**Kick-off: six-axis spray painting arm**

The purchasing body for public transport workshops is preparing a framework tender. Its workshops repaint doors, panels and seat frames by hand, can't find enough painters, and want an arm that carries an automatic air spray gun. We plan for 200 arms a year.

**What it must do**
- Reach 2.02 m from the waist axis to the wrist centre, and carry 10 kg centred 100 mm beyond the tool flange.
- Swing through at least 300° at the waist.
- Move at 3 m/s at full reach, sideways and up or down, between parts.
- Return to a taught point within 0.5 mm.

**Where it works**
- In a spray booth with water-borne paint that doesn't burn. Solvent paint is excluded. Protection is IP54.
- It bolts to existing floor plates with four M16 anchors on a 335 mm square. The tool face is ISO 9409-1-50-4-M6.
- The booth supplies paint and atomising air at 3 bar and trigger air at 6 bar. The control cabinet stands outside the booth.
- The workshops' hoists and floors allow 230 kg for the arm.

**Safety and upkeep**
- No axis may drop when power fails.
- If control is lost at full speed and full reach, waist, shoulder and elbow must still stop mechanically. Only pieces that a fitter can replace may be damaged.
- The workshops' own fitters do the repairs. They must be able to change the motors of the last two axes without opening a greased space, and a paint hose without taking off a cover.

**Cost**
The tender is decided largely on price. Works cost should stay under 11,000 dollars an arm, without cabinet. Processes and suppliers are open.

The designer's answer:

**What 10 kg at two metres asks of each axis**

The payload's centre lies 200 mm from the wrist centre. With the arm stretched level, the shoulder carries the payload at 2.06 m, the hand and gun (3 kg) at 1.87 m, the forearm (11 kg) at about 1.45 m, the elbow (23 kg) at 0.75 m and the lower arm (24 kg) at 0.38 m. That is 68.5 kg m, or 670 N m. The link masses are estimates. The elbow holds about 260 N m in the same way, and the wrist's bend axis about 23 N m.

The waist lifts nothing, but it accelerates about 115 kg m², plus 25 for its motor's rotor through the gears. To reach 150°/s in half a second takes 140 x 2.62 / 0.5 = 730 N m.

**A plain serial arm, without a balancer**

A parallel linkage would keep the elbow motor low, at the price of another link and its bearings. A spring balancer would relieve the shoulder. Neither is needed, since a catalogue cycloidal reducer of 1,000 N m carries the 670 N m. The 412 N m size that suits the elbow would be too small here.

The shoulder stands 150 mm before the waist axis. The lower arm is 750 mm long, and the forearm runs 1,110 mm on a line 140 mm above the elbow axis. Reach is 150 + 750 + √(1,110² + 140²) = 2,019 mm. The 140 mm offset lets the roll drive lie above the elbow motor.

**Iron below the shoulder, aluminium above it**

Base and turret are ductile iron EN-GJS-700-2, because they hold the waist's stops. Lower arm, elbow housing, forearm, fork and wrist body are A356, solution treated and aged. The castings of lower arm and elbow weigh about 22 kg together. In iron they would add 22 x (7.1 / 2.7 - 1) = 36 kg and take the arm past 230 kg.

The lower arm's shank is a hollow box, 132 x 66 with a 9 mm wall. The shoulder's peak torque of 2,500 N m bends it with about 27 MPa.

At 200 a year all these links are sand cast, all but the base and the wrist body with cores, then milled. Die casting tools would not pay back within the cost aim. The process asks for 1.5° of draft, rounded corners, and holes through which the cores are held and cleared.

**Six drives from catalogues**

Every motor is a servo with a spring-applied brake, which is there to hold its axis when power fails. Ratings stay within the reducers' limits:

| Axis | Motor torque x ratio | Rated | Needed |
|---|---|---|---|
| Waist | 11.9 x 120.5 = 1,434 N m | 900 | 730 |
| Shoulder | 11.9 x 153 = 1,821 N m | 1,000 | 670 |
| Elbow | 4.8 x 121 = 581 N m | 400 | 260 |
| Roll | 1.27 x 96 = 122 N m | 63 | 23 |
| Bend | 0.48 x 120 = 58 N m | 30 | 23 |
| Flange | 0.48 x 75 = 36 N m | 18 | see below |

The products are before losses. The flange axis has no weight to hold while the load is centred; 18 N m holds 10 kg at 183 mm off the axis.

At 120°/s the shoulder motor turns at 20 x 153 = 3,060 rpm. The wrist centre then moves at 2.09 x 1.87 = 3.9 m/s, and at 2.62 x 2.02 = 5.3 m/s from the waist.

**A waist that leaves its middle to the cables**

A waist motor on the axis would be simpler, but would push the leads outside, where they would have to follow 340° of swing. I use a hollow reducer with a 73 mm bore and set the motor 100 mm aside, on a spur pair of 23 and 77 teeth. A fixed steel sleeve carries six leads through the middle and keeps the grease off them. Below it they lie in a free loop. Loop and sleeve together leave about 1 m of each lead free, so 170° of waist travel twists them by about 170° a metre. The cable bears 180°.

The spur pair's 0.2 mm of backlash becomes 0.2 / 77 / 36 x 2,019 = 0.15 mm at the wrist centre.

**Carrying a long forearm on a short barrel**

The roll axis has a hollow strain wave unit, driven by spur gears and a tube. The forearm would tilt that unit, so two preloaded angular contact bearings, 90 x 115, take the moment on a span of 61 mm. An emergency stop is estimated at 815 N m, which gives 815 / 0.061 = 13.4 kN against a static rating of 21 kN each.

The drive tube turns at up to 50 x 80 = 4,000 rpm next to the leads. A fixed aluminium guard covers it. The wrist leads pass through a separate slow tube inside it, with a 20 mm bore.

**Wrist motors that a fitter can change**

Motors behind the elbow would need two concentric shafts along the forearm, about 1 m long, with their bearings and with bevel gears for both axes. I put both motors in the wrist fork instead, 175 and 110 mm behind the bend axis. They weigh 0.78 kg each and cost the shoulder only 26 N m.

Each stands on a slotted slide and drives by a toothed belt, 16 to 24 teeth, under its own cover. The gear sets lie behind seals of their own. To change a motor, the fitter takes off six cover screws, the belt, four slide screws and two plugs. Only the belt ties the hand to its brake, so before it or the roll motor comes off, the hand must hang straight down, where it can't drop; before the shoulder or elbow motor does, a hoist must hold the arm. The repair manual that goes with each arm has to say so ahead of the steps for these motors.

To serve the cost aim, the two strain wave sets come without housings. A turned sleeve and cap hold one, and the wrist body and nose hold the other. Shims picked at assembly preload the wrist's main bearings.

**Stops meant to spend a pin and save a casting**

Shoulder and elbow each have two hardened 42CrMo4 pins in polyurethane sleeves, 3° beyond the ends of travel. Flat pads on the lower arm strike them. I estimate 90 kN at the shoulder: 90 x 14.5 mm = 1,305 N m, and a 30 mm pin yields at 2,910. At the elbow I estimate 30 kN. A plain 25 mm pin would press its seat in the cast aluminium with 154 MPa, close to the 165 or so at which that yields. So the elbow pins have 32 mm shanks, which press it with 154 x 25 / 32 = 120 MPa. Their 50 mm bosses clear the harness inlet's grommet by about 1 mm, and the leads pass behind them.

The waist's 340° of travel leaves only 20° for its stop, so a single dog under the turret meets one flatted pin on the base, at 171° each way. At an estimated 112 kN the dog's 22 mm nose sees 112 x 8.5 mm = 950 N m and yields at 1,150. The shoulder pins press their iron seats with 344 MPa, and the waist pin presses its own with 360. Common ductile irons yield at 250 to 320, the chosen grade at about 400. All the pins have a puller thread.

**Harness in a jacket, hoses outside**

From the turret the harness runs in a grey jacket round the shoulder, up the lower arm and round the elbow. Four saddles grip it through rubber, so each loop keeps its length. Paint and air hoses start at a manifold on the turret and follow the outside to the gun. A new paint hose is drawn through two sleeves and needs new ties, but no cover comes off.

**Order of assembly**

The waist reducer goes into the turret, and the turret onto the base. Shoulder drive and lower arm follow. Roll drive, elbow and wrist are built on the bench. Of the motors, the two in the wrist go in last, already plugged to their leads.

**Check against the brief**

- Reach 2.02 m: met to the nearest centimetre, 2,019 mm.
- 10 kg at 100 mm: met at rest on every axis, with the estimated masses. The bend axis has the least in hand among those that lift, 23 of 30 N m.
- Waist swing 300°: met, 340°.
- 3 m/s: met, 3.9 m/s up or down and 5.3 m/s sideways. To lift the stretched arm to 3 m/s in half a second, the shoulder turns about 135 kg m² with its rotor: 670 + 135 x 1.6 / 0.5 = 1,100 N m, of a peak of 2,500.
- Return within 0.5 mm: to be tested. The reducers' lost motion has to be added to the spur pair's 0.15 mm first.
- IP54: to be tested. Covers have gaskets, and most other joints O-rings or lip seals; the forearm's two flanged ends have neither, so they go together with flange sealant, which a fitter has to renew whenever he parts them. The base is open below, and a gasket between its foot and the floor plate isn't in the model yet; it needs one.
- Floor and tool faces: met, 335 mm square and ISO 9409-1-50-4-M6.
- Booth supply at 3 and 6 bar: to be tested. The manifold bears 10 bar, and the hoses are ordered for as much.
- 230 kg: met by estimate, 200 kg; to be weighed.
- No drop without power: to be tested. Every motor has a brake; the shoulder's must hold 670 / 153 = 4.4 N m.
- Mechanical stops: not met yet. Among the pins the waist dog has the smallest margin, 1.2. The elbow pins' aluminium seats have 165 / 120 = 1.4. The waist pin's iron seat has the least of all, 400 / 360 = 1.1. The castings beyond the stops aren't safe yet: a waist run-in puts 112 x 0.149 = 16.7 kN m on the turret, and by estimate about 4 kN m of it bends the forearm's tube sideways. With its 5.5 mm wall that gives about 220 MPa, where the cast aluminium yields at 165 or so, and the lower arm comes close to yielding too. The tube needs a wall of at least 10 mm and the lower arm a thicker one, and both have to be calculated in full before release.
- Wrist motors and paint hose: met. The hoses loop past the right belt cover and must be untied and held aside before it comes off.
- 11,000 dollars: not costed. Drives, castings, machining and assembly have to be priced before release. Sand castings, catalogue drives, bare gear sets and open motors serve it.

I accept some weak spots. The open motors rule out solvent paint for good. The flange motor must turn along whenever the wrist bends. With hoses on, the flange is kept to 180° each way. Two points about the leads stay open. The waist leads twist close to their limit, so their free length has to be measured, and the loop made longer if it is under 170 / 180 = 0.944 m. Some elbow leads may rest on the roll guard, and then need a tie that holds them off.

design.py (build123d, millimetres) builds the pieces and their assembly, and ends with product, the parts list, where each made piece names the folder of its shop programs. Its other words: bodies: what moves as one, the first standing still; joins: how the copies of a body hold; joints: a tree, each at 0 in the pose drawn; couples: gears, screws, belts and cables; cables: drawn only; order: each copy with the way it comes from, and how far; show: about six seconds of the product at work; stands: false if it is held, hung or bolted down; mounted: what a wall, door or bench holds; yearly: how many are made in a year; spec: the ratings, loads, sizes and flows of such a product; drives: what moves each axis; tools: tool points with their payload; unit: two parts of one bought reducer or screw; tolerances: datums, sizes and fits that matter, by piece. Part 1 of 5:

FILE: design.py
"""Six-axis spray painting arm with an automatic air gun: 2.02 m reach, 10 kg payload."""

import math
from bisect import bisect
from functools import cache
from itertools import accumulate, repeat
from typing import NamedTuple

from build123d import *


# ---------------------------------------------------------------- axes
J2_X, J2_Z = 150, 500  # shoulder axis: before the waist axis, above the floor
ARM = 750  # shoulder to elbow
RISE = 140  # elbow axis to the forearm's line
FORE = 1110  # along the forearm to the wrist centre
HAND = 100  # wrist centre to the flange face
LEAN, DIP, BEND = 51, 30.5, 113

# Each link's pieces are drawn in its own frame: x along the link, y to the robot's left.
FLOOR = Location()
LOW = Pos(J2_X, 0, J2_Z) * Rot(0, -90 - LEAN, 0)
ELB = Pos((LOW * Pos(ARM, 0, 0)).position) * Rot(0, DIP, 0)
TUBE = ELB * Pos(0, 0, RISE)
FORK = TUBE * Pos(FORE, 0, 0)
WRIST = FORK * Rot(0, BEND, 0)

# ---------------------------------------------------------------- shop sizes
DRAFT = 1.5  # degrees, on all castings
LEAD = 0.5  # lead-in chamfer on bores and spigots
PLAY = 0.03  # a spigot's clearance on its diameter
MILLED_PLAY = 0.12  # the same, where the seat is milled
TIGHT, SNUG = 0.01, 0.015  # a bearing's shaft is so much over size, k5 or m5, and its bore so much under, N7
SLIP = 0.01  # play of a ring that slides to its place, g5 or H6; from 50 across, g6 or G7
PIN_TIGHT = 0.03  # a stop pin is so much larger than its seat
DOWEL_PLACE = 0.02  # the holes of a pair of round dowels lie in a zone of this diameter
SHIM_T, NIP = 0.5, 0.02  # shims are picked by measuring, so that a cap meets its bearings so much before its own seat, and its screws preload them
PITCH = {2: 0.4, 3: 0.5, 4: 0.7, 5: 0.8, 6: 1, 8: 1.25, 10: 1.5, 12: 1.75}
TAP_DRILL = {2: 1.6, 3: 2.5, 4: 3.3, 5: 4.2, 6: 5, 8: 6.8, 10: 8.5, 12: 10.2}
CLEAR = {2: 2.4, 3: 3.4, 4: 4.5, 5: 5.5, 6: 6.6, 8: 9, 10: 11, 12: 13.5}
HEAD = {2: 3.8, 3: 5.5, 4: 7, 5: 8.5, 6: 10, 8: 13, 10: 16, 12: 18}  # ISO 4762
KEY_DEPTHS = {3: (1.8, 1.4), 5: (3, 2.3), 6: (3.5, 2.8)}  # DIN 6885, by the key's width: in the shaft, in the hub
POINT = 140  # drill point
ADD, CUT, KEEP = Mode.ADD, Mode.SUBTRACT, Mode.INTERSECT


# ---------------------------------------------------------------- ways to draw
def xyz(axis, level, spot=(0, 0)):
    """The point at that level along an axis; a spot is (y, z) on X, (x, z) on Y and (x, y) on Z."""
    u, v = spot[:2]
    return Vector({"X": (level, u, v), "Y": (u, level, v), "Z": (u, v, level)}[axis[-1]])


def way(side):
    return xyz(side, -1 if side[0] == "-" else 1)


def facing(side, level, spot=(0, 0), turn=0):
    """A place whose z points to that side."""
    return Plane(xyz(side, level, spot), xyz(side, 0, (1, 0)), way(side)).location * Rot(0, 0, turn)


def polar(r, angle, centre=(0, 0)):
    return centre[0] + r * math.cos(math.radians(angle)), centre[1] + r * math.sin(math.radians(angle))


def ring(pcd, count, start=0, centre=(0, 0)):
    return [polar(pcd / 2, start + 360 * k / count, centre) for k in range(count)]


def grid(us, vs):
    return [(u, v) for u in us for v in vs]


def rect(u0, u1, v0, v1, r=0):
    return [(u0, v0, r), (u1, v0, r), (u1, v1, r), (u0, v1, r)]


def corners(points, closed=True):
    """Each corner as (in, middle of its arc or None, out). A third number rounds a corner; a negative one chamfers it."""
    out = []
    for k, p in enumerate(points):
        here, size = Vector(p[:2]), p[2] if len(p) > 2 else 0
        if not size or not closed and k in (0, len(points) - 1):
            out.append((here, None, here))
            continue
        a, b = ((Vector(q[:2]) - here).normalized() for q in (points[k - 1], points[(k + 1) % len(points)]))
        half = math.radians(a.get_angle(b)) / 2
        back = size / math.tan(half) if size > 0 else -size
        middle = here + (a + b).normalized() * (size / math.sin(half) - size) if size > 0 else None
        out.append((here + a * back, middle, here + b * back))
    return out


def sketch(points, place=lambda p: p):
    """A flat face inside these corners."""
    edges, marks = [], corners(points)
    for (a, middle, b), (after, _, _) in zip(marks, marks[1:] + marks[:1]):
        if middle is not None:
            edges.append(Edge.make_three_point_arc(place(a), place(middle), place(b)))
        elif (a - b).length > 1e-6:
            edges.append(Edge.make_line(place(a), place(b)))
        if (b - after).length > 1e-6:
            edges.append(Edge.make_line(place(b), place(after)))
    return Face(Wire(edges))


def turned(axis, profile, centre=(0, 0), mode=ADD, side=1):
    """Revolves a profile of (diameter, level), drawn on that side, about an axis."""
    half = [(p[0] / 2, *p[1:]) for p in profile]
    face = sketch(half, lambda p: xyz(axis, p.Y, (centre[0] + side * p.X, centre[1])))
    return revolve(face, Axis(xyz(axis, 0, centre), way(axis)), mode=mode)


def rod(axis, d, a, b, centre=(0, 0), mode=ADD):
    return turned(axis, [(0, a), (d, a), (d, b), (0, b)], centre, mode)


def prism(axis, points, a, b, mode=ADD, taper=0):
    """Extrudes an outline from level a to level b."""
    face = sketch(points, lambda p: xyz(axis, a, (p.X, p.Y)))
    along = way(axis) * math.copysign(1, b - a)
    return extrude(face if face.normal_at().dot(along) > 0 else -face, abs(b - a), dir=along, taper=taper, mode=mode)


def drafted(axis, points, a, b, parting=0, edge=0):
    """A cast block from level a to b, widest at the parting, with rounded end edges."""
    with BuildPart() as block:
        for end in (a, b):
            if end != parting:
                prism(axis, points, parting, end, taper=DRAFT)
        if edge:
            ends = [e for e in block.edges() if any(all(abs(v.center().dot(way(axis)) - end) < 1e-4 for v in e.vertices()) for end in (a, b) if end != parting)]
            fillet(ends, edge)
    return block.part


def slope(length, angle=DRAFT):
    return length * math.tan(math.radians(angle))


def section(x, y0, y1, z0, z1, n, mid, slope, side):
    """The outline across X at x: y0 to y1 wide at height mid, z0 to z1 high. n: 2 an ellipse, 3 full, 6 nearly square; (above, below) if they differ. Both halves lean in from mid by slope, the draft."""
    y, half, edges = (y0 + y1) / 2, (y1 - y0) / 2, []
    for high, power in zip((z1 - mid, z0 - mid), n if isinstance(n, tuple) else (n, n)):
        if abs(high) < 1e-6:
            edges.append(Edge.make_line((x, y1, mid), (x, y0, mid)))
            continue
        lean = min(slope * abs(high), 0.6 * half)
        turns = [k * math.pi / 400 for k in range(401)]
        rise = [abs(math.sin(t)) ** (2 / power) if 0 < k < 400 else 0 for k, t in enumerate(turns)]
        fine = [Vector(x, y + (half - lean * r) * math.copysign(abs(math.cos(t)) ** (2 / power), math.cos(t)), mid + high * r) for t, r in zip(turns, rise)]
        run = [0, *accumulate((b - a).length for a, b in zip(fine, fine[1:]))]
        spots = [(bisect(run, s := run[-1] * k / 12) - 1, s) for k in range(1, 12)]
        points = [fine[0], *(fine[i] + (fine[i + 1] - fine[i]) * ((s - run[i]) / (run[i + 1] - run[i])) for i, s in spots), fine[-1]]
        ways = [Vector(0, -lean, way * high).normalized() * (run[-1] / 12) for way in (1, -1)]
        edges.append(Edge.make_spline(points, ways, parameters=list(range(13)), scale=False))
    return Wire([edges[side < 0], Edge.make_line((x, y0, mid), (x, y1, mid))] if side else edges)


def rounded(s, depth, how):
    """Rows that close the end s over depth: a "dome", a barrel about "y" or "z" (which narrows at its tip, for draft), or "flat" with an edge of that radius."""
    x, y0, y1, z0, z1, n, mid = s
    y, out = (y0 + y1) / 2, []
    for f in (0.12, 0.2, 0.3, 0.4, 0.5, 0.6, 0.7, 0.8, 0.87, 0.93, 0.97, 0.99, 1):
        fy, fz = {"dome": (f, f), "y": (1, f), "z": (f, 1 - (1 - f) ** 4 * 1.3), "flat": (1, 1)}[how]
        edge = abs(depth) * (1 - f) * (how == "flat")
        out.append((x + depth * (1 - math.sqrt(1 - f * f)), y + (y0 - y) * fy + edge, y + (y1 - y) * fy - edge, mid + (z0 - mid) * fz + edge, mid + (z1 - mid) * fz - edge, n, mid))
    return out


def even(rows):
    """Rows at even steps, on curves that pass through the given ones and never overshoot them: a loft through uneven sections bulges."""
    flat = [(*r[:5], *(r[5] if isinstance(r[5], tuple) else (r[5], r[5])), r[6]) for r in rows]
    steps = [math.hypot(b[0] - a[0], max(abs(v - u) for u, v in zip(a[1:5], b[1:5]))) for a, b in zip(flat, flat[1:])]
    rates = [[(v - u) / h for u, v in zip(a, b)] for a, b, h in zip(flat, flat[1:], steps)]
    slopes = [rates[0], *([2 * p * q / (p + q) if p * q > 0 else 0 for p, q in zip(a, b)] for a, b in zip(rates, rates[1:])), rates[-1]]
    out, count = [], min(max(round(sum(steps) / 15), 20), 40)
    for i in range(count):
        s, k = i * sum(steps) / (count - 1), 0
        while k < len(steps) - 1 and s > steps[k]:
            s, k = s - steps[k], k + 1
        t, h = s / steps[k], steps[k]
        r = [(1 + 2 * t) * (1 - t) ** 2 * a + t * (1 - t) ** 2 * h * p + t * t * (3 - 2 * t) * b + t * t * (t - 1) * h * q for a, b, p, q in zip(flat[k], flat[k + 1], slopes[k], slopes[k + 1])]
        out.append((*r[:5], (r[5], r[6]), r[7]))
    return out


def laid(rows, wall, start, end, past):
    rows = [(*r[:5], r[5] if len(r) > 5 else 2.5, r[6] if len(r) > 6 else (r[3] + r[4]) / 2) for r in rows]
    if wall:
        slope = lambda k, i: (rows[min(k + 1, len(rows) - 1)][i] - rows[max(k - 1, 0)][i]) / (rows[min(k + 1, len(rows) - 1)][0] - rows[max(k - 1, 0)][0])
        rows = [(r[0], *(r[i] + wall * math.hypot(1, slope(k, i)) * (1 if i % 2 else -1) for i in range(1, 5)), *r[5:]) for k, r in enumerate(rows)]
    for way, how in ((1, start), (-1, end)):
        first, rest = (rows[0], rows[1:]) if way > 0 else (rows[-1], rows[-2::-1])
        first = (first[0] + way * (wall if how else -past * bool(wall)), *first[1:])
        rows = ((rounded(first, way * max(how[0] - wall, 1), how[1]) if how else [first]) + rest)[::way]
    return even(rows)


def body(rows, wall=0.0, start=None, end=None, side=0, past=1.0, draft=1.5, at=Plane.XY):
    """A smooth solid along X through rows (x, y0, y1, z0, z1, n, mid); n and mid may be left off; mid = z0 (a flat bottom) is for solid bodies with square or dome ends only.
    start, end: (depth, "dome", "y", "z" or "flat") closes that end inside the first or last x, round or with an edge radius, and the next row lies further in than depth; None cuts it square and leaves it open.
    With wall: the room inside, which runs past an open end. side: 1 or -1 gives only what lies above or below mid; a room then reaches 1 past it, so that a half shell is the one less the other. at: where X, Y and Z lie."""
    rows = [(*r[:6], r[6] - side * bool(wall)) for r in laid(rows, wall, start, end, past)]
    near = [(rows[max(k - 1, 0)], rows[min(k + 1, len(rows) - 1)]) for k in range(len(rows))]
    steep = [min(math.hypot(1, max(abs(b[1] - a[1]), abs(b[2] - a[2])) / (b[0] - a[0])), 4) for a, b in near]
    return Solid.make_loft([at * section(*r, math.tan(math.radians(draft)) * s, side) for r, s in zip(rows, steep)])


def blend(radius=5):
    """Rounds the inside corners that the last feature has left."""
    fillet(edges(Select.NEW), radius)


def cone_tip(d, angle=POINT):
    return d / 2 / math.tan(math.radians(angle / 2))


class Holes(NamedTuple):
    """A pattern of holes that start at a level and run in from a side. kind: drill, ream or tap; head: counterbore (d, depth)."""

    side: str
    level: float
    spots: list
    d: float
    depth: float
    kind: str = "drill"
    through: bool = True
    head: tuple = (0, 0)

    @property
    def drilled(self):
        """Depth of the drill's full diameter."""
        return self.depth + (0 if self.through else {"drill": 0, "ream": 1, "tap": 3 * PITCH.get(self.d, 1.5)}[self.kind])

    @property
    def drill(self):
        return {"drill": self.d, "ream": round(self.d - 0.2, 2), "tap": TAP_DRILL.get(self.d, self.d - 1.5)}[self.kind]

    def seats(self, lift=0):
        """Where the screws' heads bear."""
        return [facing(self.side, self.level, s) * Pos(0, 0, lift - self.head[1]) for s in self.spots]

    def threads(self):
        ends = [(p.position, (p * Pos(0, 0, self.head[1] - self.depth)).position) for p in self.seats()]
        return [{"male": False, "d": self.d, "pitch": PITCH[self.d], "from": list(a), "to": list(b)} for a, b in ends]


def clearance(side, level, spots, m, depth, sunk=0):
    return Holes(side, level, spots, CLEAR[m], depth, head=({2: 4.4, 3: 6, 4: 8, 5: 10, 6: 11, 8: 15, 10: 18, 12: 20}[m], sunk) if sunk else (0, 0))


def tapped(side, level, spots, m, depth, through=False):
    return Holes(side, level, spots, m, depth, "tap", through)


def drill(*patterns):
    tools = []
    for h in patterns:
        profile = [(0, 0), *([(h.head[0], 0), (h.head[0], -h.head[1])] if h.head[1] else []), (h.d, -h.head[1]), (h.d, -h.depth)]
        if h.drilled > h.depth:
            profile += [(h.drill, -h.depth), (h.drill, -h.drilled)]
        profile.append((0, -h.drilled - (0 if h.through else cone_tip(h.drill))))
        tool = Solid.revolve(sketch([(d / 2, z) for d, z in profile], lambda p: Vector(p.X, 0, p.Y)), 360, Axis.Z)
        tools += [facing(h.side, h.level, s) * tool for s in h.spots]
    add(tools, mode=CUT)


CORD, GROOVE_W, GLAND_H, FLOOR_GAP = 2, 3, 1.6, 0.2  # O-rings, squeezed by a fifth; their grooves; the room under a pilot
FINE_CORD, FINE_GROOVE_W, FINE_GLAND_H = 1, 1.5, 0.8  # the same for the thin ones in the wrist
GASKET_T, GASKET_GAP = 1, 0.8  # flat gaskets as cut and as squeezed


class Bore(NamedTuple):
    """A seat with a lead-in: steps of (d, depth from the level). seal: mean diameter of an O-ring in the first step's floor; gap: left over that floor."""

    side: str
    level: float
    centre: tuple
    steps: list
    seal: float = 0
    gap: float = FLOOR_GAP

    def at(self, depth):
        return self.level + (depth if self.side[0] == "-" else -depth)

    def o_ring(self):
        return facing(self.side, self.at(self.steps[0][1] - self.gap + GLAND_H - CORD / 2), self.centre)


def bore(*seats):
    for b in seats:
        first, floor = b.steps[0]
        profile, top = [(0, 0), (first + 2 * LEAD, 0)], LEAD
        for d, depth in b.steps:
            profile, top = profile + [(d, top), (d, depth)], depth
        turned(b.side, [(d, b.at(z)) for d, z in profile + [(0, top)]], b.centre, CUT)
        if b.seal:
            turned(b.side, rect(b.seal - GROOVE_W, b.seal + GROOVE_W, b.at(floor), b.at(floor - b.gap + GLAND_H)), b.centre, CUT)


NOTCH_W = 4


class Notch(NamedTuple):
    """Half of a zero mark: a slot from one spot out over a rim to another. At the axis's zero a gauge blade drops into it and into its mate across the joint."""

    side: str
    level: float
    inner: tuple
    outer: tuple
    depth: float = 6

    @property
    def floor(self):
        return self.level + (self.depth if self.side[0] == "-" else -self.depth)


def notch(mark):
    (u0, u1), (v0, v1), r = *map(sorted, zip(mark.inner, mark.outer)), NOTCH_W / 2
    prism(mark.side[1], rect(u0 - r, u1 + r, v0 - r, v1 + r, r), mark.level, mark.floor, CUT)


def flank(module, teeth, backlash):
    """(radius, half angle of a tooth) from root to tip of a 20 degree involute."""
    pitch = module * teeth / 2
    base, root, tip = pitch * math.cos(math.radians(20)), pitch - 1.25 * module, pitch + module
    involute = lambda r: math.tan(a := math.acos(min(base / r, 1))) - a
    half = (math.pi * module / 2 - backlash) / (2 * pitch) + involute(pitch)
    return [(r := root + (tip - root) * k / 6, math.degrees(half - involute(r))) for k in range(7)]


class Gear(NamedTuple):
    module: float
    teeth: int
    span: tuple  # of the teeth, along z
    backlash: float = 0.1

    @property
    def tip(self):
        return self.module * (self.teeth + 2)


def cut_teeth(gear):
    marks, step = flank(gear.module, gear.teeth, gear.backlash), 360 / gear.teeth
    one, other = ([Vector(*polar(r, a), gear.span[0]) for r, a in side] for side in (marks, [(r, step - a) for r, a in marks]))
    far = Vector(*polar(gear.tip / 2 + 2 * gear.module, step / 2), gear.span[0])
    rim = Wire([Edge.make_spline(one), Edge.make_line(one[-1], far), Edge.make_line(far, other[-1]), Edge.make_spline(other[::-1]), Edge.make_line(other[0], one[0])])
    with PolarLocations(0, gear.teeth):
        add(Solid.extrude(Face(rim), (0, 0, gear.span[1] - gear.span[0])), mode=CUT)


def flat(outline, thickness, holes=(), windows=()):
    """A plate on z = 0; holes are (u, v, d)."""
    with BuildPart() as plate:
        with BuildSketch():
            add(sketch(outline))
            for window in windows:
                add(sketch(window), mode=CUT)
            for u, v, d in holes:
                with Locations((u, v)):
                    Circle(d / 2, mode=CUT)
        extrude(amount=thickness, dir=(0, 0, 1))
    return plate.part


def sized(spots, d):
    return [(u, v, d) for u, v in spots]


# ---------------------------------------------------------------- sizes of the bought drives
class Servo(NamedTuple):
    """AC servo with shaft seal, brake and absolute encoder: flange face at z = 0, shaft toward +z, sockets toward +x."""

    name: str
    frame: float
    flange: float
    pilot: tuple  # d, height
    pcd: float
    screw: int
    shaft: tuple  # d, end
    key: float  # width
    lengths: tuple  # back of stator, brake and encoder
    cap: float  # encoder's diameter
    torque: float
    grams: tuple  # stator, rotor, brake, encoder
    threads: tuple = ()  # (d, pitch) of the round sockets for power and encoder; the small motors have flat ones
    post: float = 16  # height of the power socket above the frame

    def spots(self, centre=(0, 0)):
        return ring(self.pcd, 4 if self.frame > 40 else 2, 45, centre)

    @property
    def sockets(self):
        """(x, z) of the mouths for power with brake, and for the encoder."""
        if self.frame > 60:
            return (self.frame / 2 + self.post, -self.lengths[0] + max(22, self.threads[0][0] / 2 + 5)), (self.cap / 2 + 14, -(self.lengths[1] + self.lengths[2]) / 2)
        return (self.frame / 2 + 2, -self.lengths[0] + 22), (self.frame / 2 + 2, -self.lengths[1] + 11)


M17, M23, SHELL_24 = (17, 1), (23, 1), (38.1, 1.41)  # threads of round connectors; the last is MIL-DTL-5015 size 24, 1 1/2-18 UNEF
BIG = Servo("AC servo motor 2.5 kW 200 V 130 frame with 24 V brake and absolute encoder", 130, 14, (110, 5), 145, 8, (22, 55), 6, (132, 180, 214), 88, 11.9, (6900, 2700, 1700, 400), (SHELL_24, M17))
MID = Servo("AC servo motor 1 kW 200 V 100 frame with 24 V brake and absolute encoder", 100, 11, (95, 3), 115, 6, (19, 45), 6, (100, 134, 166), 68, 4.8, (3000, 1200, 900, 300), (M23, M17), 44)
SMALL = Servo("AC servo motor 400 W 200 V 60 frame with 24 V brake and absolute encoder", 60, 7, (50, 3), 70, 5, (14, 30), 5, (64, 98, 120), 56, 1.27, (850, 330, 380, 120))
MINI = Servo("AC servo motor 150 W 200 V 40 frame with 24 V brake and absolute encoder", 40, 5, (30, 2.5), 46, 4, (8, 25), 3, (56, 84, 102), 38, 0.48, (380, 130, 200, 70))
COLLAR_H, FLAT = 7, 0.6  # shoulder on the larger motors' shafts; depth of a shaft's flat
FLAT_PLUG, FLAT_PLUG_PITCH = (20, 11, 10), 15  # on the small motors: along the motor, across, high; between its two screws


class Cycloid(NamedTuple):
    """Two-stage cycloidal reducer: the case's seat at z = 0, the carrier's face toward +z."""

    name: str
    outside: float
    pilot: float
    carrier: float
    rear: float  # length of the pilot
    flange: float
    face: float
    case_bolts: tuple  # pcd, count, size
    carrier_bolts: tuple
    hollow: float
    ratio: float
    grams: tuple  # case, carrier, each disc, each bearing, input gear

    @property
    def case_spots(self):
        return ring(*self.case_bolts[:2], 90 + 180 / self.case_bolts[1])

    @property
    def carrier_spots(self):
        return ring(*self.carrier_bolts[:2])


RV1 = Cycloid("hollow cycloidal reducer 980 N m, ratio 36, with main bearings and oil seal", 250, 199, 176, 15, 22, 50, (233, 14, 10), (134, 9, 12), 73, 36, (5900, 8600, 1500, 330, 1300))
RV2 = Cycloid("cycloidal reducer 1000 N m, ratio 153, with main bearings and oil seal", 189, 160, 140, 18, 26, 52, (175, 16, 8), (108, 15, 10), 25, 153, (3500, 5500, 1050, 260, 380))
RV3 = Cycloid("cycloidal reducer 412 N m, ratio 121, with main bearings and oil seal", 159, 135, 118, 8, 22, 52, (147, 16, 6), (88, 9, 10), 21, 121, (1950, 2850, 520, 220, 260))


class Wave(NamedTuple):
    """Strain wave unit with crossed roller bearing: the flange behind z = 0, the output toward +z."""

    name: str
    outside: float
    flange: float
    rear: tuple  # pilot behind the flange: d, length
    front: tuple  # bearing's outer ring: d, length
    output: tuple  # d, face
    case_bolts: tuple
    output_bolts: tuple
    hollow: float
    shaft: tuple  # input: d, length behind the flange
    ratio: float
    grams: tuple  # circular spline, flexspline, wave generator

    @property
    def case_spots(self):
        return ring(*self.case_bolts[:2], 180 / self.case_bolts[1])

    @property
    def output_spots(self):
        return ring(*self.output_bolts[:2], 30)


HD4 = Wave("hollow strain wave reducer size 25, ratio 80, with crossed roller bearing", 110, 12, (90, 14), (92, 4), (80, 10), (101, 12, 4), (50, 6, 6), 24, (38, 32), 80, (800, 420, 260))

# The wrist has two size 17 strain wave gear sets in the catalogue's high-torque sizes (CSG-17-2A). They come without housing or bearings.
# The circular spline's seat is at z = 0, and the cup points to +z.
SET_RATIOS, SET_GRAMS = {"J5": 80, "J6": 50}, (70, 30, 50)  # circular spline, flexspline, wave generator
SET_D, SET_FLANGE, SET_PILOT = 60, 6.5, (48, 2.5)
CUP_D, CUP_ROOM, CUP_L, CUP_BOSS = 43.5, 45, 20, (27.2, 3, 10)  # the cup, the bore round it, its end; its boss: d, thickness, hole
SET_SPOTS, CUP_SPOTS = ring(54, 8, 22.5), ring(19, 6, 30)  # M3, M5
WAVE_Z = (-6, 6)  # ends of the wave generator's hub


class Stop(NamedTuple):
    """An end stop: a pressed pin of 42CrMo4 at 40 HRC, which yields at 1100 MPa, in a polyurethane sleeve. A solid, flat pad of the lower arm strikes the sleeve squarely."""

    pin: float
    depth: float  # of its seat
    sleeve: float
    boss: float
    pad: tuple  # where the pad meets the sleeve: along the arm from the joint, and across it

    def spots(self, first, last, centre=(0, 0)):
        """The two pins, for an arm whose range runs from the angle first up to last."""
        along, across = self.pad[0], self.pad[1] + self.sleeve / 2
        beside = math.degrees(math.atan2(across, along)) + OVERRUN
        return [polar(math.hypot(along, across), angle, centre) for angle in (first - beside, last + beside)]


STOP_H, OVERRUN, STRETCH = 24, 3, 0.8  # the pins stand so high; degrees from a range's end to its stop; the sleeves' bores are so much under size
# A run-in at full speed and reach strikes 14.5 above the seat. At the shoulder 90 kN give 1310 N m, and the pin yields at 2910.
# At the elbow 30 kN give 435 N m, and the pin yields at 1690; its thicker shank presses the aluminium with 120 MPa.
J2_STOP, J3_STOP = Stop(30, 50, 46, 60, (100, 88)), Stop(25, 46, 45, 50, (85, 78))
J3_SHANK, J3_ROOT = 32, 2  # the elbow pins' diameter in their seats; the fillet above it, which their sleeves stand clear of
# At the waist a dog in the turret meets a flat of the base's pin, a degree beyond each end of the range. A run-in strikes with 112 kN, so both seats are in ductile iron.
# The dog is drawn out from above. With it out, the turret turns on until its hole stands over the base's pin, which is drawn through that hole.
STOP_R, DOG_H = 149, 15
WAIST_PIN, WAIST_PIN_FLATS = (32, 50), 16  # d, depth of its seat
DOG_HEAD, DOG_SHANK, DOG_NOSE, DOG_SLEEVE = (42, 5), 36, 22, 30


class Saddle(NamedTuple):
    """A harness clamp: its opening, which squeezes a split rubber insert, and the pitch of its screws."""

    opening: float
    pitch: float

    @property
    def spots(self):
        return grid((0,), (-self.pitch / 2, self.pitch / 2))


JACKET_D, SADDLE_W, SQUEEZE = 28, 26, 1  # the harness; the saddles' width; an insert is so much larger than its saddle, and its bore so much under the harness
SADDLE, BASE_SADDLE = Saddle(33, 60), Saddle(50, 70)
SADDLE_PITCH, SADDLE_SPOTS = SADDLE.pitch, SADDLE.spots


# ---------------------------------------------------------------- base
DRUM = 356  # base and turret
FOOT, FOOT_H = 400, 22
BASE_H, BASE_WALL, DECK_Z = 205, 9, (126, 142)
PLUG_X, PLUG_Y, PLUG_H = -206, 120, 116  # connector box
J1_FACE = 150  # the reducer's carrier stands here
J1_SEAT = J1_FACE + RV1.face
BOSS_Z = 122  # underside of the deck's boss
SLEEVE_D, SLEEVE_BORE = 60, 52
POST_Z, POST_W = 190, 110  # the waist stop stands on a post at the front
ANCHORS = Holes("+Z", FOOT_H + 2, grid((-167.5, 167.5), (-167.5, 167.5)), 18, FOOT_H + 2, head=(34, 4.5))  # M16
FLOOR_PINS = Holes("-Z", 0, [(122, -178), (122, 178)], 12, FOOT_H, "ream")
BASE_SEAT = Bore("+Z", J1_FACE + 4, (0, 0), [(RV1.carrier, 4)], 110, 0)
BASE_BORE = Bore("-Z", BOSS_Z, (0, 0), [(SLEEVE_D + 2 * GLAND_H, 2.7), (SLEEVE_D, J1_FACE - BOSS_Z)])  # the sleeve's O-ring lies in the first step
BASE_BOLTS = clearance("-Z", BOSS_Z, RV1.carrier_spots, 12, J1_FACE - BOSS_Z)
SLEEVE_TAPS = tapped("-Z", BOSS_Z, ring(76, 4, 45), 5, 11)
EARTH_ANGLES = (180, 220)  # of the earth screws for the supply and for the connector plate
EARTH_TAPS = tapped("-Z", BOSS_Z, [polar(78, angle) for angle in EARTH_ANGLES], 6, 12)
CLAMP_Y, CLAMP_PAD_W = -120, 32  # the waist leads are clamped to a pad under the deck
CLAMP_TAPS = tapped("-Z", BOSS_Z, [(u, CLAMP_Y + v) for u, v in BASE_SADDLE.spots], 6, 12)
POST_SEAT = Bore("+Z", POST_Z, (STOP_R, 0), [WAIST_PIN])
HOLD_DOWNS = tapped("+Z", DECK_Z[1], ring(280, 4, 45), 10, DECK_Z[1] - DECK_Z[0], True)  # for milling, and plugged afterwards
DRAINS = Holes("+Y", 184, grid((-60, 60), (DECK_Z[1] + 5,)), 9, 36)  # what runs in under the turret leaves through the wall
CRANK_PCD, CRANK_D = 92, 12  # the J1 grease rises through the bores of the reducer's cranks
J1_RISER = Holes("+Z", J1_FACE, [polar(CRANK_PCD / 2, 100)], CRANK_D, 21, through=False)
J1_INLET = tapped("+Y", 182, [(J1_RISER.spots[0][0], sum(DECK_Z) / 2)], 12, 19)
J1_INLET_WAY = Holes("+Y", J1_INLET.level, J1_INLET.spots, J1_INLET.drill, J1_INLET.level - J1_RISER.spots[0][1] - 1)
BASE_NOTCH = Notch("+Z", BASE_H, (0, DRUM / 2 - 3), (0, DRUM / 2 + 6))  # J1's zero
PLUG_WINDOW = rect(-100, 100, 25, 89, 11)
PLUG_TAPS = tapped("-X", PLUG_X, grid((-108, 108), (27, 87)) + grid((-36, 36), (16, 98)), 5, 10)


@cache
def base_skin():
    with BuildPart() as skin:
        prism("Z", rect(-FOOT / 2, FOOT / 2, -FOOT / 2, FOOT / 2, 32), 0, FOOT_H, taper=2)
        turned("Z", [(0, 0), (394, 0), (394, FOOT_H), (372, FOOT_H + 1, 9), (DRUM, BASE_H, 3), (0, BASE_H)])
        add(drafted("Z", rect(PLUG_X - 5, -120, -PLUG_Y - 2, PLUG_Y + 2, 8), 0, PLUG_H, edge=4))
        with BuildPart():  # front buttress
            prism("Y", [(150, 0), (246, 0), (243, 50, 40), (214, 112, 60), (190, 150, 60), (172, 190), (150, 190)], -16, 16)
            prism("Z", rect(140, 260, -16, 16, 8), 0, 200, KEEP, taper=DRAFT)
        inner = DRUM - 2 * BASE_WALL
        with BuildPart(mode=CUT):  # the cup round the reducer
            turned("Z", [(194, BASE_SEAT.level), (198, DECK_Z[1], 5), (inner - 2, DECK_Z[1], 6), (inner + 2, BASE_H), (0, BASE_H), (0, BASE_SEAT.level)])
            prism("Z", rect(STOP_R - 22, STOP_R + 40, -POST_W / 2, POST_W / 2, 12), DECK_Z[1], POST_Z, CUT, taper=2)
    return skin.part


@cache
def base_room():
    with BuildPart() as room:
        turned("Z", [(0, -4), (352, -4), (352, FOOT_H), (344, DECK_Z[0], 10), (186, DECK_Z[0], 3), (176, BOSS_Z), (0, BOSS_Z)])
        prism("Z", rect(PLUG_X + 14, -120, -PLUG_Y + 12, PLUG_Y - 12, 10), -4, PLUG_H - 12)
        prism("Z", rect(-CLAMP_PAD_W / 2, CLAMP_PAD_W / 2, CLAMP_Y - 44, CLAMP_Y + 60, CLAMP_PAD_W / 2 - 1), BOSS_Z, DECK_Z[0], CUT)
    return room.part


def make_base():
    with BuildPart() as base:
        add(base_skin())
        add(base_room(), mode=CUT)
        prism("X", rect(-PLUG_Y - 10, PLUG_Y + 10, -1, PLUG_H + 1), PLUG_X - 10, PLUG_X, CUT)
        prism("X", PLUG_WINDOW, PLUG_X, PLUG_X + 15, CUT)
        bore(BASE_SEAT, BASE_BORE, POST_SEAT)
        drill(ANCHORS, HOLD_DOWNS, DRAINS, FLOOR_PINS, BASE_BOLTS, SLEEVE_TAPS, EARTH_TAPS, CLAMP_TAPS, PLUG_TAPS, J1_RISER, J1_INLET_WAY, J1_INLET)
        notch(BASE_NOTCH)
    return base.part


# ---------------------------------------------------------------- turret
DISC_Z = (BASE_H + 3, 274)  # under and over
RING_D, RING_Y = 216, 22  # shoulder drum and its motor face
SEAT_Y = -78  # the faces that the J2 and J3 reducer cases lie on
SHOULDER = (J2_X, J2_Z)
J1_PINION, J1_WHEEL = Gear(2, 23, (0, 21.5)), Gear(2, 77, (0, 18))
J1_MOTOR = (0, J1_WHEEL.module * (J1_PINION.teeth + J1_WHEEL.teeth) / 2)
DECK_TOP, PAD_Z = 282, 286  # the waist motor and the harness plate stand on pads
J1_BEARING, J1_SEAL = (70, 90, 10), (SLEEVE_D, 75, 8)  # 6814
CEILING_Z = 253  # of the gear chamber
LEG = [(250, 46, 168, -70, 18, 3.5, 0), (300, 48, 168, -70, 18, 3.5, 0), (360, 52, 180, -70, 18, 4, 0), (420, 56, 208, -70, 18, 4, 0), (480, 58, 240, -70, 18, 4, 0)]
EYE, EYE_D = (190, 606), 13  # lifting eye
J2_RANGE = (-90, 140)  # from upright
J2_STOPS = J2_STOP.spots(90 - J2_RANGE[1], 90 - J2_RANGE[0], SHOULDER)
TURRET_SEAT = Bore("-Z", J1_SEAT, (0, 0), [(RV1.pilot, RV1.rear + FLOOR_GAP)], 188)
J1_RELIEF = 85  # the bearing's shoulder meets only its outer ring
# The pinion's load stands still in the turret, so the outer ring slides in; it has end room when the reducer's case is seated.
TURRET_BORE = Bore("-Z", CEILING_Z, (0, 0), [(J1_BEARING[1] + SLIP, J1_BEARING[2] + FLOOR_GAP), (J1_RELIEF, J1_BEARING[2] + 1), (J1_SEAL[1], J1_BEARING[2] + 1 + J1_SEAL[2]), (SLEEVE_D + 4, PAD_Z - CEILING_Z)])
TURRET_TAPS = tapped("-Z", J1_SEAT, RV1.case_spots, 10, 16)
J1_MOTOR_SEAT = Bore("+Z", PAD_Z, J1_MOTOR, [(BIG.pilot[0], BIG.pilot[1] + FLOOR_GAP)], 90)
J1_MOTOR_TAPS = tapped("+Z", PAD_Z, BIG.spots(J1_MOTOR), 8, 14)
MANIFOLD_AT, MANIFOLD_SPOTS, TURRET_SADDLE = (-45, -132), grid((-10, 10), (0,)), (10, -120)
PAD_TAPS = tapped("+Z", PAD_Z, [(-45, -90), *[(MANIFOLD_AT[0] + u, MANIFOLD_AT[1]) for u, _ in MANIFOLD_SPOTS], *[(TURRET_SADDLE[0], TURRET_SADDLE[1] + v) for _, v in SADDLE_SPOTS]], 6, 14)
DOG_TOP, DOG_BLOCK = 269, 72  # the dog's head lies sunk in the disc, which is solid so wide round it
DOG_SEAT = Bore("+Z", DOG_TOP, (-STOP_R, 0), [(DOG_HEAD[0] + 1, DOG_HEAD[1] + 2), (DOG_SHANK, DOG_TOP - DISC_Z[0])])
FIXTURE_HOLES = tapped("+Z", DISC_Z[1], [polar(STOP_R, a) for a in (30, 150, 210)], 10, 20, True)  # the casting is screwed down by these to mill its pads, and they are plugged afterwards
J1_MOTOR_PAD, HARNESS_PAD = rect(-65, 65, J1_MOTOR[1] - 65, J1_MOTOR[1] + 65, 12), rect(-66, 25, -160, -80, 10)
J1_OUTLET = tapped("+Z", DECK_TOP, [(-52, -40)], 8, DECK_TOP - CEILING_Z, True)  # the old grease leaves at the top
J2_SEAT = Bore("-Y", SEAT_Y, SHOULDER, [(RV2.pilot, RV2.rear + FLOOR_GAP)], 151)
J2_TAPS = tapped("-Y", SEAT_Y, [(J2_X + u, J2_Z + v) for u, v in RV2.case_spots], 8, 16)
J2_STOP_SEATS = [Bore("-Y", SEAT_Y, spot, [(J2_STOP.pin, J2_STOP.depth)]) for spot in J2_STOPS]
J2_MOTOR_SEAT = Bore("+Y", RING_Y, SHOULDER, [(BIG.pilot[0], RING_Y)])  # right through, so that it is cut together with the reducer's pilot
J2_MOTOR_SEAL = BIG.pilot[0] + 10  # mean diameter of the O-ring under the motor's flange
J2_MOTOR_TAPS = tapped("+Y", RING_Y, BIG.spots(SHOULDER), 8, 14)
J2_GREASE = tapped("+Y", RING_Y, [(J2_X, J2_Z + 78)], 8, 22, True)  # inlet
EYE_HOLE = Holes("+Y", 9, [(EYE[0] - 6, EYE[1] + 8)], EYE_D, 18)
LEG_WINDOW = ((94, 338), 40)
TURRET_NOTCHES = [Notch("-Z", DISC_Z[0], BASE_NOTCH.inner, BASE_NOTCH.outer), Notch("-Y", SEAT_Y, (J2_X + RING_D / 2 - 5, J2_Z), (J2_X + RING_D / 2 + 4, J2_Z))]  # J1's zero, and J2's with the arm upright


@cache
def turret_skin():
    low, high = DISC_Z
    with BuildPart() as skin:
        add(body(LEG, at=Plane((0, 0, 0), (0, 0, 1), (0, 1, 0))))
        turned("Y", [(0, SEAT_Y), (RING_D - slope(-2 * SEAT_Y), SEAT_Y, 4), (RING_D, 0), (RING_D - slope(2 * RING_Y), RING_Y, 10), (0, RING_Y)], SHOULDER)
        blend()
        turned("Z", [(0, J1_SEAT), (254, J1_SEAT), (256, low), (DRUM, low), (DRUM, high - 8, 9), (0, high)])
        with BuildPart():  # deck, with pads for the waist motor and the harness
            prism("Z", [(-69, -162, 12), (28, -162, 12), (28, -60, 20), (60, -40), (70, 0), (68, 167, 14), (-68, 167, 14), (-72, 0)], low + 40, DECK_TOP)
            for outline in (J1_MOTOR_PAD, HARNESS_PAD):
                prism("Z", outline, low + 40, PAD_Z)
            rod("Z", DRUM - 2, low, PAD_Z, mode=KEEP)
        add(drafted("Y", [(150, 262), (212, 262, 8), (213, 330, 8), (222, 430), (150, 430)], -22, 10, edge=5))  # front rib
        add(drafted("Y", [(EYE[0] - 26, 570), (EYE[0] + 26, 570), (EYE[0] + 22, EYE[1] + 22, 12), (EYE[0] - 22, EYE[1] + 22, 12)], -9, 9, edge=2))
        for spot in J2_STOPS:
            turned("Y", [(0, SEAT_Y), (J2_STOP.boss - 4, SEAT_Y), (J2_STOP.boss, 0), (J2_STOP.boss - 1, 8, 6), (0, 8)], spot)
    return skin.part


@cache
def turret_rooms():
    """The gear chamber with the hollows round it, the drum's chamber, and the inside of the leg."""
    low, high = DISC_Z
    with BuildPart() as under:
        turned("Z", [(262, low - 1), (262, high - 16, 6), (DRUM - 20, high - 19, 6), (DRUM - 20, low - 1)])
        with PolarLocations(0, 6):
            Box(400, 18, 600, align=(Align.MIN, Align.CENTER, Align.CENTER), mode=CUT)
        prism("Z", rect(0, DRUM, -20, 20), low - 1, high, CUT)
        prism("Z", rect(-DRUM, 0, -DOG_BLOCK / 2, DOG_BLOCK / 2), low - 1, high, CUT)
        rod("Z", 80, low - 1, high, J1_MOTOR, CUT)
    with BuildPart() as gears:
        turned("Z", [(0, J1_SEAT - 9), (RV1.pilot - 6, J1_SEAT - 9), (RV1.pilot - 6, J1_SEAT + 12), (176, J1_SEAT + 12), (176, J1_SEAT + 25, 3), (238, J1_SEAT + 25, 5), (238, CEILING_Z, 5), (SLEEVE_D - 2, CEILING_Z), (SLEEVE_D - 2, PAD_Z + 9), (0, PAD_Z + 9)])
        turned("Z", [(0, J1_SEAT + 26), (60, J1_SEAT + 26, 3), (60, PAD_Z + 9), (0, PAD_Z + 9)], J1_MOTOR)
        prism("Z", rect(-12, 12, 70, J1_MOTOR[1] + 12, 11), J1_SEAT + 21, J1_SEAT + 27)  # for the head of the pinion's screw
    with BuildPart() as drum:
        turned("Y", [(0, SEAT_Y - 9), (RV2.pilot - 6, SEAT_Y - 9), (RV2.pilot - 6, SEAT_Y + 15), (142, SEAT_Y + 15), (142, SEAT_Y + 26), (RING_D - 26, SEAT_Y + 26, 8), (RING_D - 26, 0, 8), (BIG.pilot[0] - 6, 0), (BIG.pilot[0] - 6, RING_Y + 9), (0, RING_Y + 9)], SHOULDER)
    with BuildPart() as leg:
        prism("Y", [(62, high - 4, 12), (153, high - 4, 12), (156, 330, 8), (118, 336, 8), (116, 386, 12), (68, 386, 12)], -56, 4)
        rod("Y", LEG_WINDOW[1], 0, RING_Y + 9, LEG_WINDOW[0])
        (front, front_z), (rear, rear_z) = J2_STOPS  # solid round the stop pins
        prism("Y", [(rear - 10, rear_z - 30), (front - 24, front_z - 28, 20), (front + 50, front_z - 28), (front + 50, 400), (rear - 10, 400)], SEAT_Y, SEAT_Y + J2_STOP.depth + 8, CUT)
    return under.part, gears.part, drum.part, leg.part


def make_turret():
    with BuildPart() as turret:
        add(turret_skin())
        add(list(turret_rooms()), mode=CUT)
        bore(TURRET_SEAT, TURRET_BORE, DOG_SEAT, J1_MOTOR_SEAT, J2_SEAT, J2_MOTOR_SEAT, *J2_STOP_SEATS)
        turned("Y", rect(J2_MOTOR_SEAL - GROOVE_W, J2_MOTOR_SEAL + GROOVE_W, RING_Y - GLAND_H, RING_Y), SHOULDER, CUT)
        drill(TURRET_TAPS, FIXTURE_HOLES, J1_MOTOR_TAPS, PAD_TAPS, J1_OUTLET, J2_TAPS, J2_MOTOR_TAPS, J2_GREASE, EYE_HOLE)
        for mark in TURRET_NOTCHES:
            notch(mark)
    return turret.part


# ---------------------------------------------------------------- lower arm
HUB_D = (224, 184)  # at shoulder and elbow
ARM_IN, ARM_OUT, ARM_MID = -82, -158, -127  # inner face, outer face, parting
ARM_WALL, DISH = 9, 4
CARRIER_Y = SEAT_Y - RV2.face
SHANK = [(x, -w, w, 86, 152, 6, -ARM_MID) for x, w in ((0, 106), (45, 100), (100, 84), (165, 71), (240, 66), (400, 66), (560, 67), (640, 72), (700, 81), (750, 86))]
CORE_HOLES, CORE_HOLE_D = (215, ARM - 215), 56
PLATE_Y = -161  # pads of the harness plates
ARM_PLATE_SPOTS = grid((478, 592), (-SADDLE_PITCH / 2 - 8, SADDLE_PITCH / 2 - 8))
HUB_PLATE_SPOTS = grid((135, 185), (-SADDLE_PITCH / 2 - 8, SADDLE_PITCH / 2 - 8))
ARM_SEATS = [Bore("+Y", CARRIER_Y + 4, (x, 0), [(rv.carrier, 4)], 60, 0) for x, rv in ((0, RV2), (ARM, RV3))]
WASHER = (10.5, 20, 2)  # ISO 7089, hardened and captive on the carrier screws: 30 kN press the aluminium with 140 MPa
ARM_BOLTS = [Holes("-Y", ARM_OUT + DISH - 1, [(x + u, v) for u, v in rv.carrier_spots], CLEAR[10], CARRIER_Y - ARM_OUT - DISH + 1, head=(WASHER[1] + 1, 14)) for x, rv in ((0, RV2), (ARM, RV3))]
ARM_GREASE = Holes("-Y", ARM_BOLTS[0].level, [(0, 0), (ARM, 0)], 10, ARM_BOLTS[0].depth, "tap", True, (16, 3))  # outlets, and a key's way to the input gears' screws
KEY_HOLES = Holes("-Y", ARM_OUT - 1, [polar(RV2.case_bolts[0] / 2, 190), polar(RV3.case_bolts[0] / 2, -6, (ARM, 0))], 10, 35, "tap", True, (16, 7))  # a key's way to the reducers' case screws
ARM_PAD_TAPS = tapped("-Y", PLATE_Y, ARM_PLATE_SPOTS + HUB_PLATE_SPOTS, 6, 13)
MARK_PITCH = 12  # zero plates' screws
MARK_PAD = rect(ARM - 165, ARM - 80, -28, 40, 6)
ARM_MARK = (ARM - 119, 0)
ARM_MARK_TAPS = tapped("+Y", ARM_IN, grid((ARM_MARK[0],), (-MARK_PITCH / 2, MARK_PITCH / 2)), 3, 6)
ARM_DOG_TAPS = tapped("+Y", ARM_IN, [(ARM - 154, -12), (ARM - 123, 25)], 6, 7)
ARM_NOTCH = Notch("+Y", ARM_IN, (0, 6 - HUB_D[0] / 2), (0, -4 - HUB_D[0] / 2))  # J2's zero
STRIKERS = [(J2_STOP.pad[0] - 25, J2_STOP.pad[0] + 20, J2_STOP.pad[1]), (ARM - J3_STOP.pad[0] - 20, ARM - J3_STOP.pad[0] + 30, J3_STOP.pad[1])]  # pads for the end stops: from, to, half width
STRIKER_T = 24  # the wall behind them
REAR_LUG = (ARM - 135, 84)  # the middle of its top


@cache
def arm_skin():
    with BuildPart() as skin:
        add(body(SHANK, at=Plane.XZ))
        for x, d in zip((0, ARM), HUB_D):
            turned("Y", [(0, ARM_IN), (d - slope(2 * (ARM_IN - ARM_MID)), ARM_IN), (d, ARM_MID), (d - slope(2 * (ARM_MID - ARM_OUT)), ARM_OUT, 10), (d - 36, ARM_OUT, 6), (d - 52, ARM_OUT + DISH, 6), (0, ARM_OUT + DISH)], (x, 0), side=1 if x else -1)
            blend()
        add(drafted("Y", [polar(100, 150), (*polar(135, 162), 4), polar(100, 175)], -142, -104, ARM_MID, 2))  # limit dog
        add(drafted("Y", rect(REAR_LUG[0] - 15, REAR_LUG[0] + 15, 50, REAR_LUG[1], 5), -138, -100, ARM_MID, 3))
        for start, end, half in STRIKERS:
            for side in (-1, 1):
                outline = rect(start, end, *sorted((side * (half - 30), side * (half + slope(STOP_H)))), 5)
                prism("Y", outline, ARM_MID, ARM_IN - 1, taper=DRAFT)
                prism("Y", outline, ARM_MID, ARM_MID - 10, taper=25)
        prism("Y", MARK_PAD, ARM_IN - 9, ARM_IN, taper=DRAFT)
        for spot in ARM_PAD_TAPS.spots:
            turned("Y", [(0, PLATE_Y), (18, PLATE_Y), (22, PLATE_Y + 14), (0, PLATE_Y + 14)], spot)
    return skin.part

@cache
def arm_rooms():
    """The hollow of the shank with its two core holes, and the cups over the reducers."""
    with BuildPart() as shank:
        add(body(SHANK, ARM_WALL, at=Plane.XZ))
        for x, d in zip((0, ARM), HUB_D):
            rod("Y", d - 2, ARM_OUT, ARM_IN, (x, 0), CUT)
        for start, end, half in STRIKERS:
            for side in (-1, 1):
                prism("Y", rect(start - 5, end + 5, *sorted((side * (half - STRIKER_T), side * (half + 30))), 10), ARM_OUT, ARM_IN, CUT)
        for x in CORE_HOLES:
            rod("Y", CORE_HOLE_D, ARM_MID, ARM_IN + 6, (x, 0))
        for spot in ARM_PAD_TAPS.spots:
            turned("Y", [(0, PLATE_Y), (22, PLATE_Y), (16, PLATE_Y + 23, 2), (0, PLATE_Y + 23)], spot, CUT)
    with BuildPart() as cups:
        for x, rv in ((0, RV2), (ARM, RV3)):
            turned("Y", [(0, ARM_IN + 6), (rv.outside + 9, ARM_IN + 6), (rv.outside + 6, CARRIER_Y + 4, 8), (0, CARRIER_Y + 4)], (x, 0))
    return shank.part, cups.part


def make_lower_arm():
    with BuildPart() as arm:
        add(arm_skin())
        add(list(arm_rooms()), mode=CUT)
        bore(*ARM_SEATS)
        drill(*ARM_BOLTS, ARM_GREASE, KEY_HOLES, ARM_PAD_TAPS, ARM_MARK_TAPS, ARM_DOG_TAPS)
        notch(ARM_NOTCH)
    return arm.part


# ---------------------------------------------------------------- elbow housing
WALL = 7
LINE = (0, RISE)  # the forearm's axis
BARREL_D, BARREL_X = 130, 228
REAR_X = -118  # rear face of the motor box
BOX_TALL = [(REAR_X - 25, 74), (40, 74, 14), (40, 172, 14), (12, 211, 16), (REAR_X - 25, 211)]
BOX_WIDE = [(REAR_X - 25, 73), (76, 73, 24), (76, 189, 28), (REAR_X - 25, 189)]
REAR_AS_CAST = [(REAR_X - 30, -100), (REAR_X - 2, -100), (REAR_X - 2 - slope(100), 0), (REAR_X - 2, 100), (REAR_X - 30, 100)]
BOX_Y = (-64, 52, 92)  # right side; left side of the tall box; left side of the wide one
LIFTING_BOSS, BOX_BOSS = (100, 0, RISE + 79), (-4, 0, 218)  # tops of the bosses on the barrel and on the motor box
CABLE_BOX = [(57, 150), (57, -50, 16), (158, -50, 16), (158, 74, 20), (214, 74, 12), (214, 150)]
CABLE_BOX_Y = (-54, 52)
LID_Y, LID_AT, LID_SIZE = 55, (107, 4), (72, 90)  # the square cover
J3_FLANGE_Y, J3_MOTOR_Y = -58, -14
J3_RANGE = (-83, 150)  # from square, opening
J3_STOPS = J3_STOP.spots(-90 - J3_RANGE[1], -90 - J3_RANGE[0])
J3_STOP_END = SEAT_Y + J3_STOP.depth + 4  # of their boss, inside the barrel
J4_SEAT_X, J4_PLATE_X = 168, -54
# Two angular contact bearings, back to back and preloaded, take the forearm's tilt off the reducer: 165 N m at rest and 815 in an emergency stop
# give 2.7 and 13.4 kN on their span of 61, against a static rating of 21 kN each. Their outer rings are pressed in between a shoulder and a snap ring,
# and shimmed on both sides to where the reducer's output face puts them.
ROLL_BEARING, ROLL_TIGHT = (90, 115, 13), 0.03  # 71818; its bore is so much under size, N7
J4_FACE = J4_SEAT_X + HD4.flange + HD4.output[1]
ROLL_X = [J4_FACE + 1 + k * ROLL_BEARING[2] for k in range(3)]  # faces of the two bearings
J4_SEAL = (95, ROLL_BEARING[1], 8)
SNAP_GROOVE = (ROLL_BEARING[1] - 4, ROLL_BEARING[1] + 2.5, ROLL_X[2] + SHIM_T, BARREL_X - J4_SEAL[2])  # the snap ring's bore and rim, and its faces
J4_PINION, J4_WHEEL = Gear(1.5, 30, (0, 9)), Gear(1.5, 36, (0, 9))
J4_APART, J4_DROP = J4_WHEEL.module * (J4_PINION.teeth + J4_WHEEL.teeth) / 2, 8
J4_MOTOR = (math.sqrt(J4_APART**2 - J4_DROP**2), RISE - J4_DROP)
REAR_WINDOW = rect(-46, 80, 86, 178, 11)
BULKHEAD_WINDOW = [(-45, 100, 7), (82, 100, 3), (82, 164, 3), (60, 164), (60, 177, 3), (30, 177, 3), (30, 164), (-45, 164, 7)]  # the J4 motor passes it with its plugs on
ENCODER_ROOM = rect(40, J4_PLATE_X + SMALL.lengths[2] + 5, J4_MOTOR[1] - 32, J4_MOTOR[1] + 32, 9)  # keeps the cored wall off the J4 encoder
J3_SEAT = Bore("-Y", SEAT_Y, (0, 0), [(RV3.pilot, RV3.rear + FLOOR_GAP)], 127)
J3_OPEN = [s for s in RV3.case_spots if max(s) < 45]
J3_TAPS = [tapped("-Y", SEAT_Y, J3_OPEN, 6, J3_FLANGE_Y - SEAT_Y, True), tapped("-Y", SEAT_Y, [s for s in RV3.case_spots if s not in J3_OPEN], 6, 15)]
J3_STOP_SEATS = [Bore("-Y", SEAT_Y, spot, [(J3_SHANK, J3_STOP.depth)]) for spot in J3_STOPS]
BRACKET_Y = -66  # pad of the harness bracket
BRACKET_TAPS = tapped("-Y", BRACKET_Y, grid((196,), (88, 106)), 6, 12)
INLET = Bore("-Y", -60, (137, 96), [(32, 17)])  # the harness goes in here
J3_MOTOR_PAD = rect(-MID.frame / 2 - 1.5, MID.frame / 2 + 1.5, -MID.frame / 2 - 1.5, MID.frame / 2 + 1.5, 11)
J3_MOTOR_SEAT = Bore("+Y", J3_MOTOR_Y, (0, 0), [(MID.pilot[0], MID.pilot[1] + FLOOR_GAP)], 80)
J3_MOTOR_TAPS = tapped("+Y", J3_MOTOR_Y, MID.spots(), 6, 12)
LID_WINDOW = rect(LID_AT[0] - 24, LID_AT[0] + 24, LID_AT[1] - 32, LID_AT[1] + 32, 11)
LID_TAPS = tapped("+Y", LID_Y, grid((LID_AT[0] - 29, LID_AT[0] + 29), (LID_AT[1] - 38, LID_AT[1] + 38)), 4, LID_Y - CABLE_BOX_Y[1] + WALL, True)
BLOCK_Y, BLOCK_X = -38, (LID_AT[0] - 11, LID_AT[0] + 11)  # the boss that the power block and the signal block stand on, and their places
BLOCK_HOLES = clearance("-Y", CABLE_BOX_Y[0] - 1, grid(BLOCK_X, (LID_AT[1] - 14, LID_AT[1] + 14)), 4, BLOCK_Y - CABLE_BOX_Y[0] + 1, 5)
J3_GREASE = Holes("-X", -66, [(-35, -25)], 6, 26, "tap", True, (12, 9))  # for the nipple beside the motor
BARREL_PORTS = Holes("+Y", BARREL_D / 2 + 1, grid((120, 160), (RISE,)), 6, 26, "tap", True, (14, 2.5))  # the roll reducer is greased for life, so their plugs only close the barrel
BOX_PORTS = [Holes("+Y", CABLE_BOX_Y[1] + 1, [(140, 62)], 8, WALL + 1, "tap", True, (16, 2)), Holes("-Y", BOX_Y[0] - 1, [(20, 150)], 8, WALL + 1, "tap", True, (16, 2))]  # spare ports, plugged
MARK_Y, MARK_PAD_H, ELBOW_MARK_X = BARREL_D / 2 + 2, 24, BARREL_X - 9.5  # pads of the zero plates at the collar
ELBOW_MARK_TAPS = tapped("+Y", MARK_Y, grid((ELBOW_MARK_X,), (RISE - MARK_PITCH / 2, RISE + MARK_PITCH / 2)), 3, 5)
J3_LUG, J3_LUG_Y, J3_MARK = rect(-38, 38, -110, -76, 6), SEAT_Y + 8, (0, -95)  # under the flange, with its zero plate
J3_MARK_FLAT = rect(-12, 12, J3_MARK[1] - 22, J3_MARK[1] + 12, 6)
J3_MARK_TAPS = tapped("+Y", J3_FLANGE_Y - 1, grid((-MARK_PITCH / 2, MARK_PITCH / 2), (J3_MARK[1],)), 3, 6)
J3_LUG_TAPS = tapped("+Y", J3_FLANGE_Y, ring(8, 3, 90, (22, -101)) + [(-26, -101)], 3, 6)  # for a limit switch, which isn't fitted
GUSSET = [(150, 80), (214, 80), (214, 70), (189, 20, 4), (150, 20)]  # under the barrel
J4_SEAT = Bore("+X", BARREL_X, LINE, [(ROLL_BEARING[1] - ROLL_TIGHT, BARREL_X - ROLL_X[0] + SHIM_T), (HD4.outside, BARREL_X - J4_SEAT_X), (HD4.rear[0] + 1, BARREL_X - J4_SEAT_X + 16)])
J4_TAPS = tapped("+X", J4_SEAT_X, [(u, RISE + v) for u, v in HD4.case_spots], 4, 9)
IO_TAP = Holes("+X", 159, [(0, 0)], 20, 10, "tap", True, (30, 2))  # M20 x 1.5, for the user's socket
OUTLET_TAP = Holes("-Z", -51, [(LID_AT[0], 28)], 20, 10, "tap", True, (30, 2.5))  # M20 x 1.5, for the gland of the J3 leads
REAR_TAPS = tapped("-X", REAR_X, [(-46, 197), (34, 197), (85.5, 160), (85.5, 102), (50, 80.5), (-14, 80.5), (-55, 96), (-55, 150)], 4, 8)
J4_PLATE_TAPS = tapped("-X", J4_PLATE_X, [(-30, 93.5), (22, 93.5), (68, 93.5), (-30, 170.5), (22, 170.5), (68, 170.5)], 6, 12, True)
J4_PLATE_PINS = Holes("-X", J4_PLATE_X, [(45, 93.5), (-19, 170.5)], 6, 12, "ream")


def stop_boss(web=0):
    """The outline of the boss that holds both stop pins; web: how far it runs on toward the flange."""
    r, (one, other) = J3_STOP.boss / 2, map(Vector, J3_STOPS)
    along, out = (other - one).normalized(), (one + other).normalized()
    rim = [one + (out - along) * r, other + (out + along) * r, other + along * r - out * (r + web), one - along * r - out * (r + web)]
    return [(p.X, p.Y, r - 1) for p in rim]


@cache
def elbow_skin():
    with BuildPart() as skin:
        turned("X", [(0, 0), (BARREL_D, 0), (BARREL_D, BARREL_X), (0, BARREL_X)], LINE)
        add(drafted("Y", CABLE_BOX, *CABLE_BOX_Y, edge=8))
        blend()
        turned("Z", [(0, 190), (24, 190), (16, LIFTING_BOSS[2], 2), (0, LIFTING_BOSS[2])], LIFTING_BOSS)
        blend()
        add(drafted("Y", GUSSET, -5, 5, edge=2))
        add(drafted("Y", BOX_TALL, BOX_Y[0], BOX_Y[1], edge=11))
        turned("Z", [(0, 205), (16, 205), (12, BOX_BOSS[2], 2), (0, BOX_BOSS[2])], BOX_BOSS)
        add(drafted("Y", BOX_WIDE, 0, BOX_Y[2], edge=15))
        prism("Z", REAR_AS_CAST, 60, 220, CUT)
        turned("Y", [(0, SEAT_Y), (HUB_D[1], SEAT_Y), (HUB_D[1], J3_FLANGE_Y, 3), (130, J3_FLANGE_Y, 4), (130, J3_MOTOR_Y + 2.5, 2), (0, J3_MOTOR_Y + 2.5)])
        prism("Y", J3_LUG, J3_LUG_Y, J3_FLANGE_Y)
        prism("Y", rect(ELBOW_MARK_X - 10, BARREL_X, RISE - MARK_PAD_H / 2, RISE + MARK_PAD_H / 2, 2), MARK_Y, MARK_Y - 6, taper=-DRAFT)
        prism("Y", rect(BARREL_X, BARREL_X + 5, RISE - MARK_PAD_H, RISE + MARK_PAD_H), MARK_Y, MARK_Y - 6, CUT)
        prism("Y", [(-56, 20), (70, -20), (70, 92), (-56, 92)], J3_FLANGE_Y - 1, J3_MOTOR_Y - 6)
        with BuildPart():  # web from the flange to the cable box
            prism("Y", rect(60, 100, -46, 92, 12), J3_FLANGE_Y - 4, CABLE_BOX_Y[0] + 8)
            rod("Y", HUB_D[1] - 8, SEAT_Y, 0, mode=KEEP)
        prism("Y", rect(LID_AT[0] - LID_SIZE[0] / 2, LID_AT[0] + LID_SIZE[0] / 2, LID_AT[1] - LID_SIZE[1] / 2, LID_AT[1] + LID_SIZE[1] / 2, 8), CABLE_BOX_Y[1] - 5, LID_Y)
        prism("Y", stop_boss(40), SEAT_Y, -40, taper=-DRAFT)
        prism("Y", rect(182, 210, 80, 130, 8), -40, BRACKET_Y, taper=DRAFT)
        turned("Y", [(0, INLET.level), (42, INLET.level), (44, -40), (0, -40)], INLET.centre)
    return skin.part
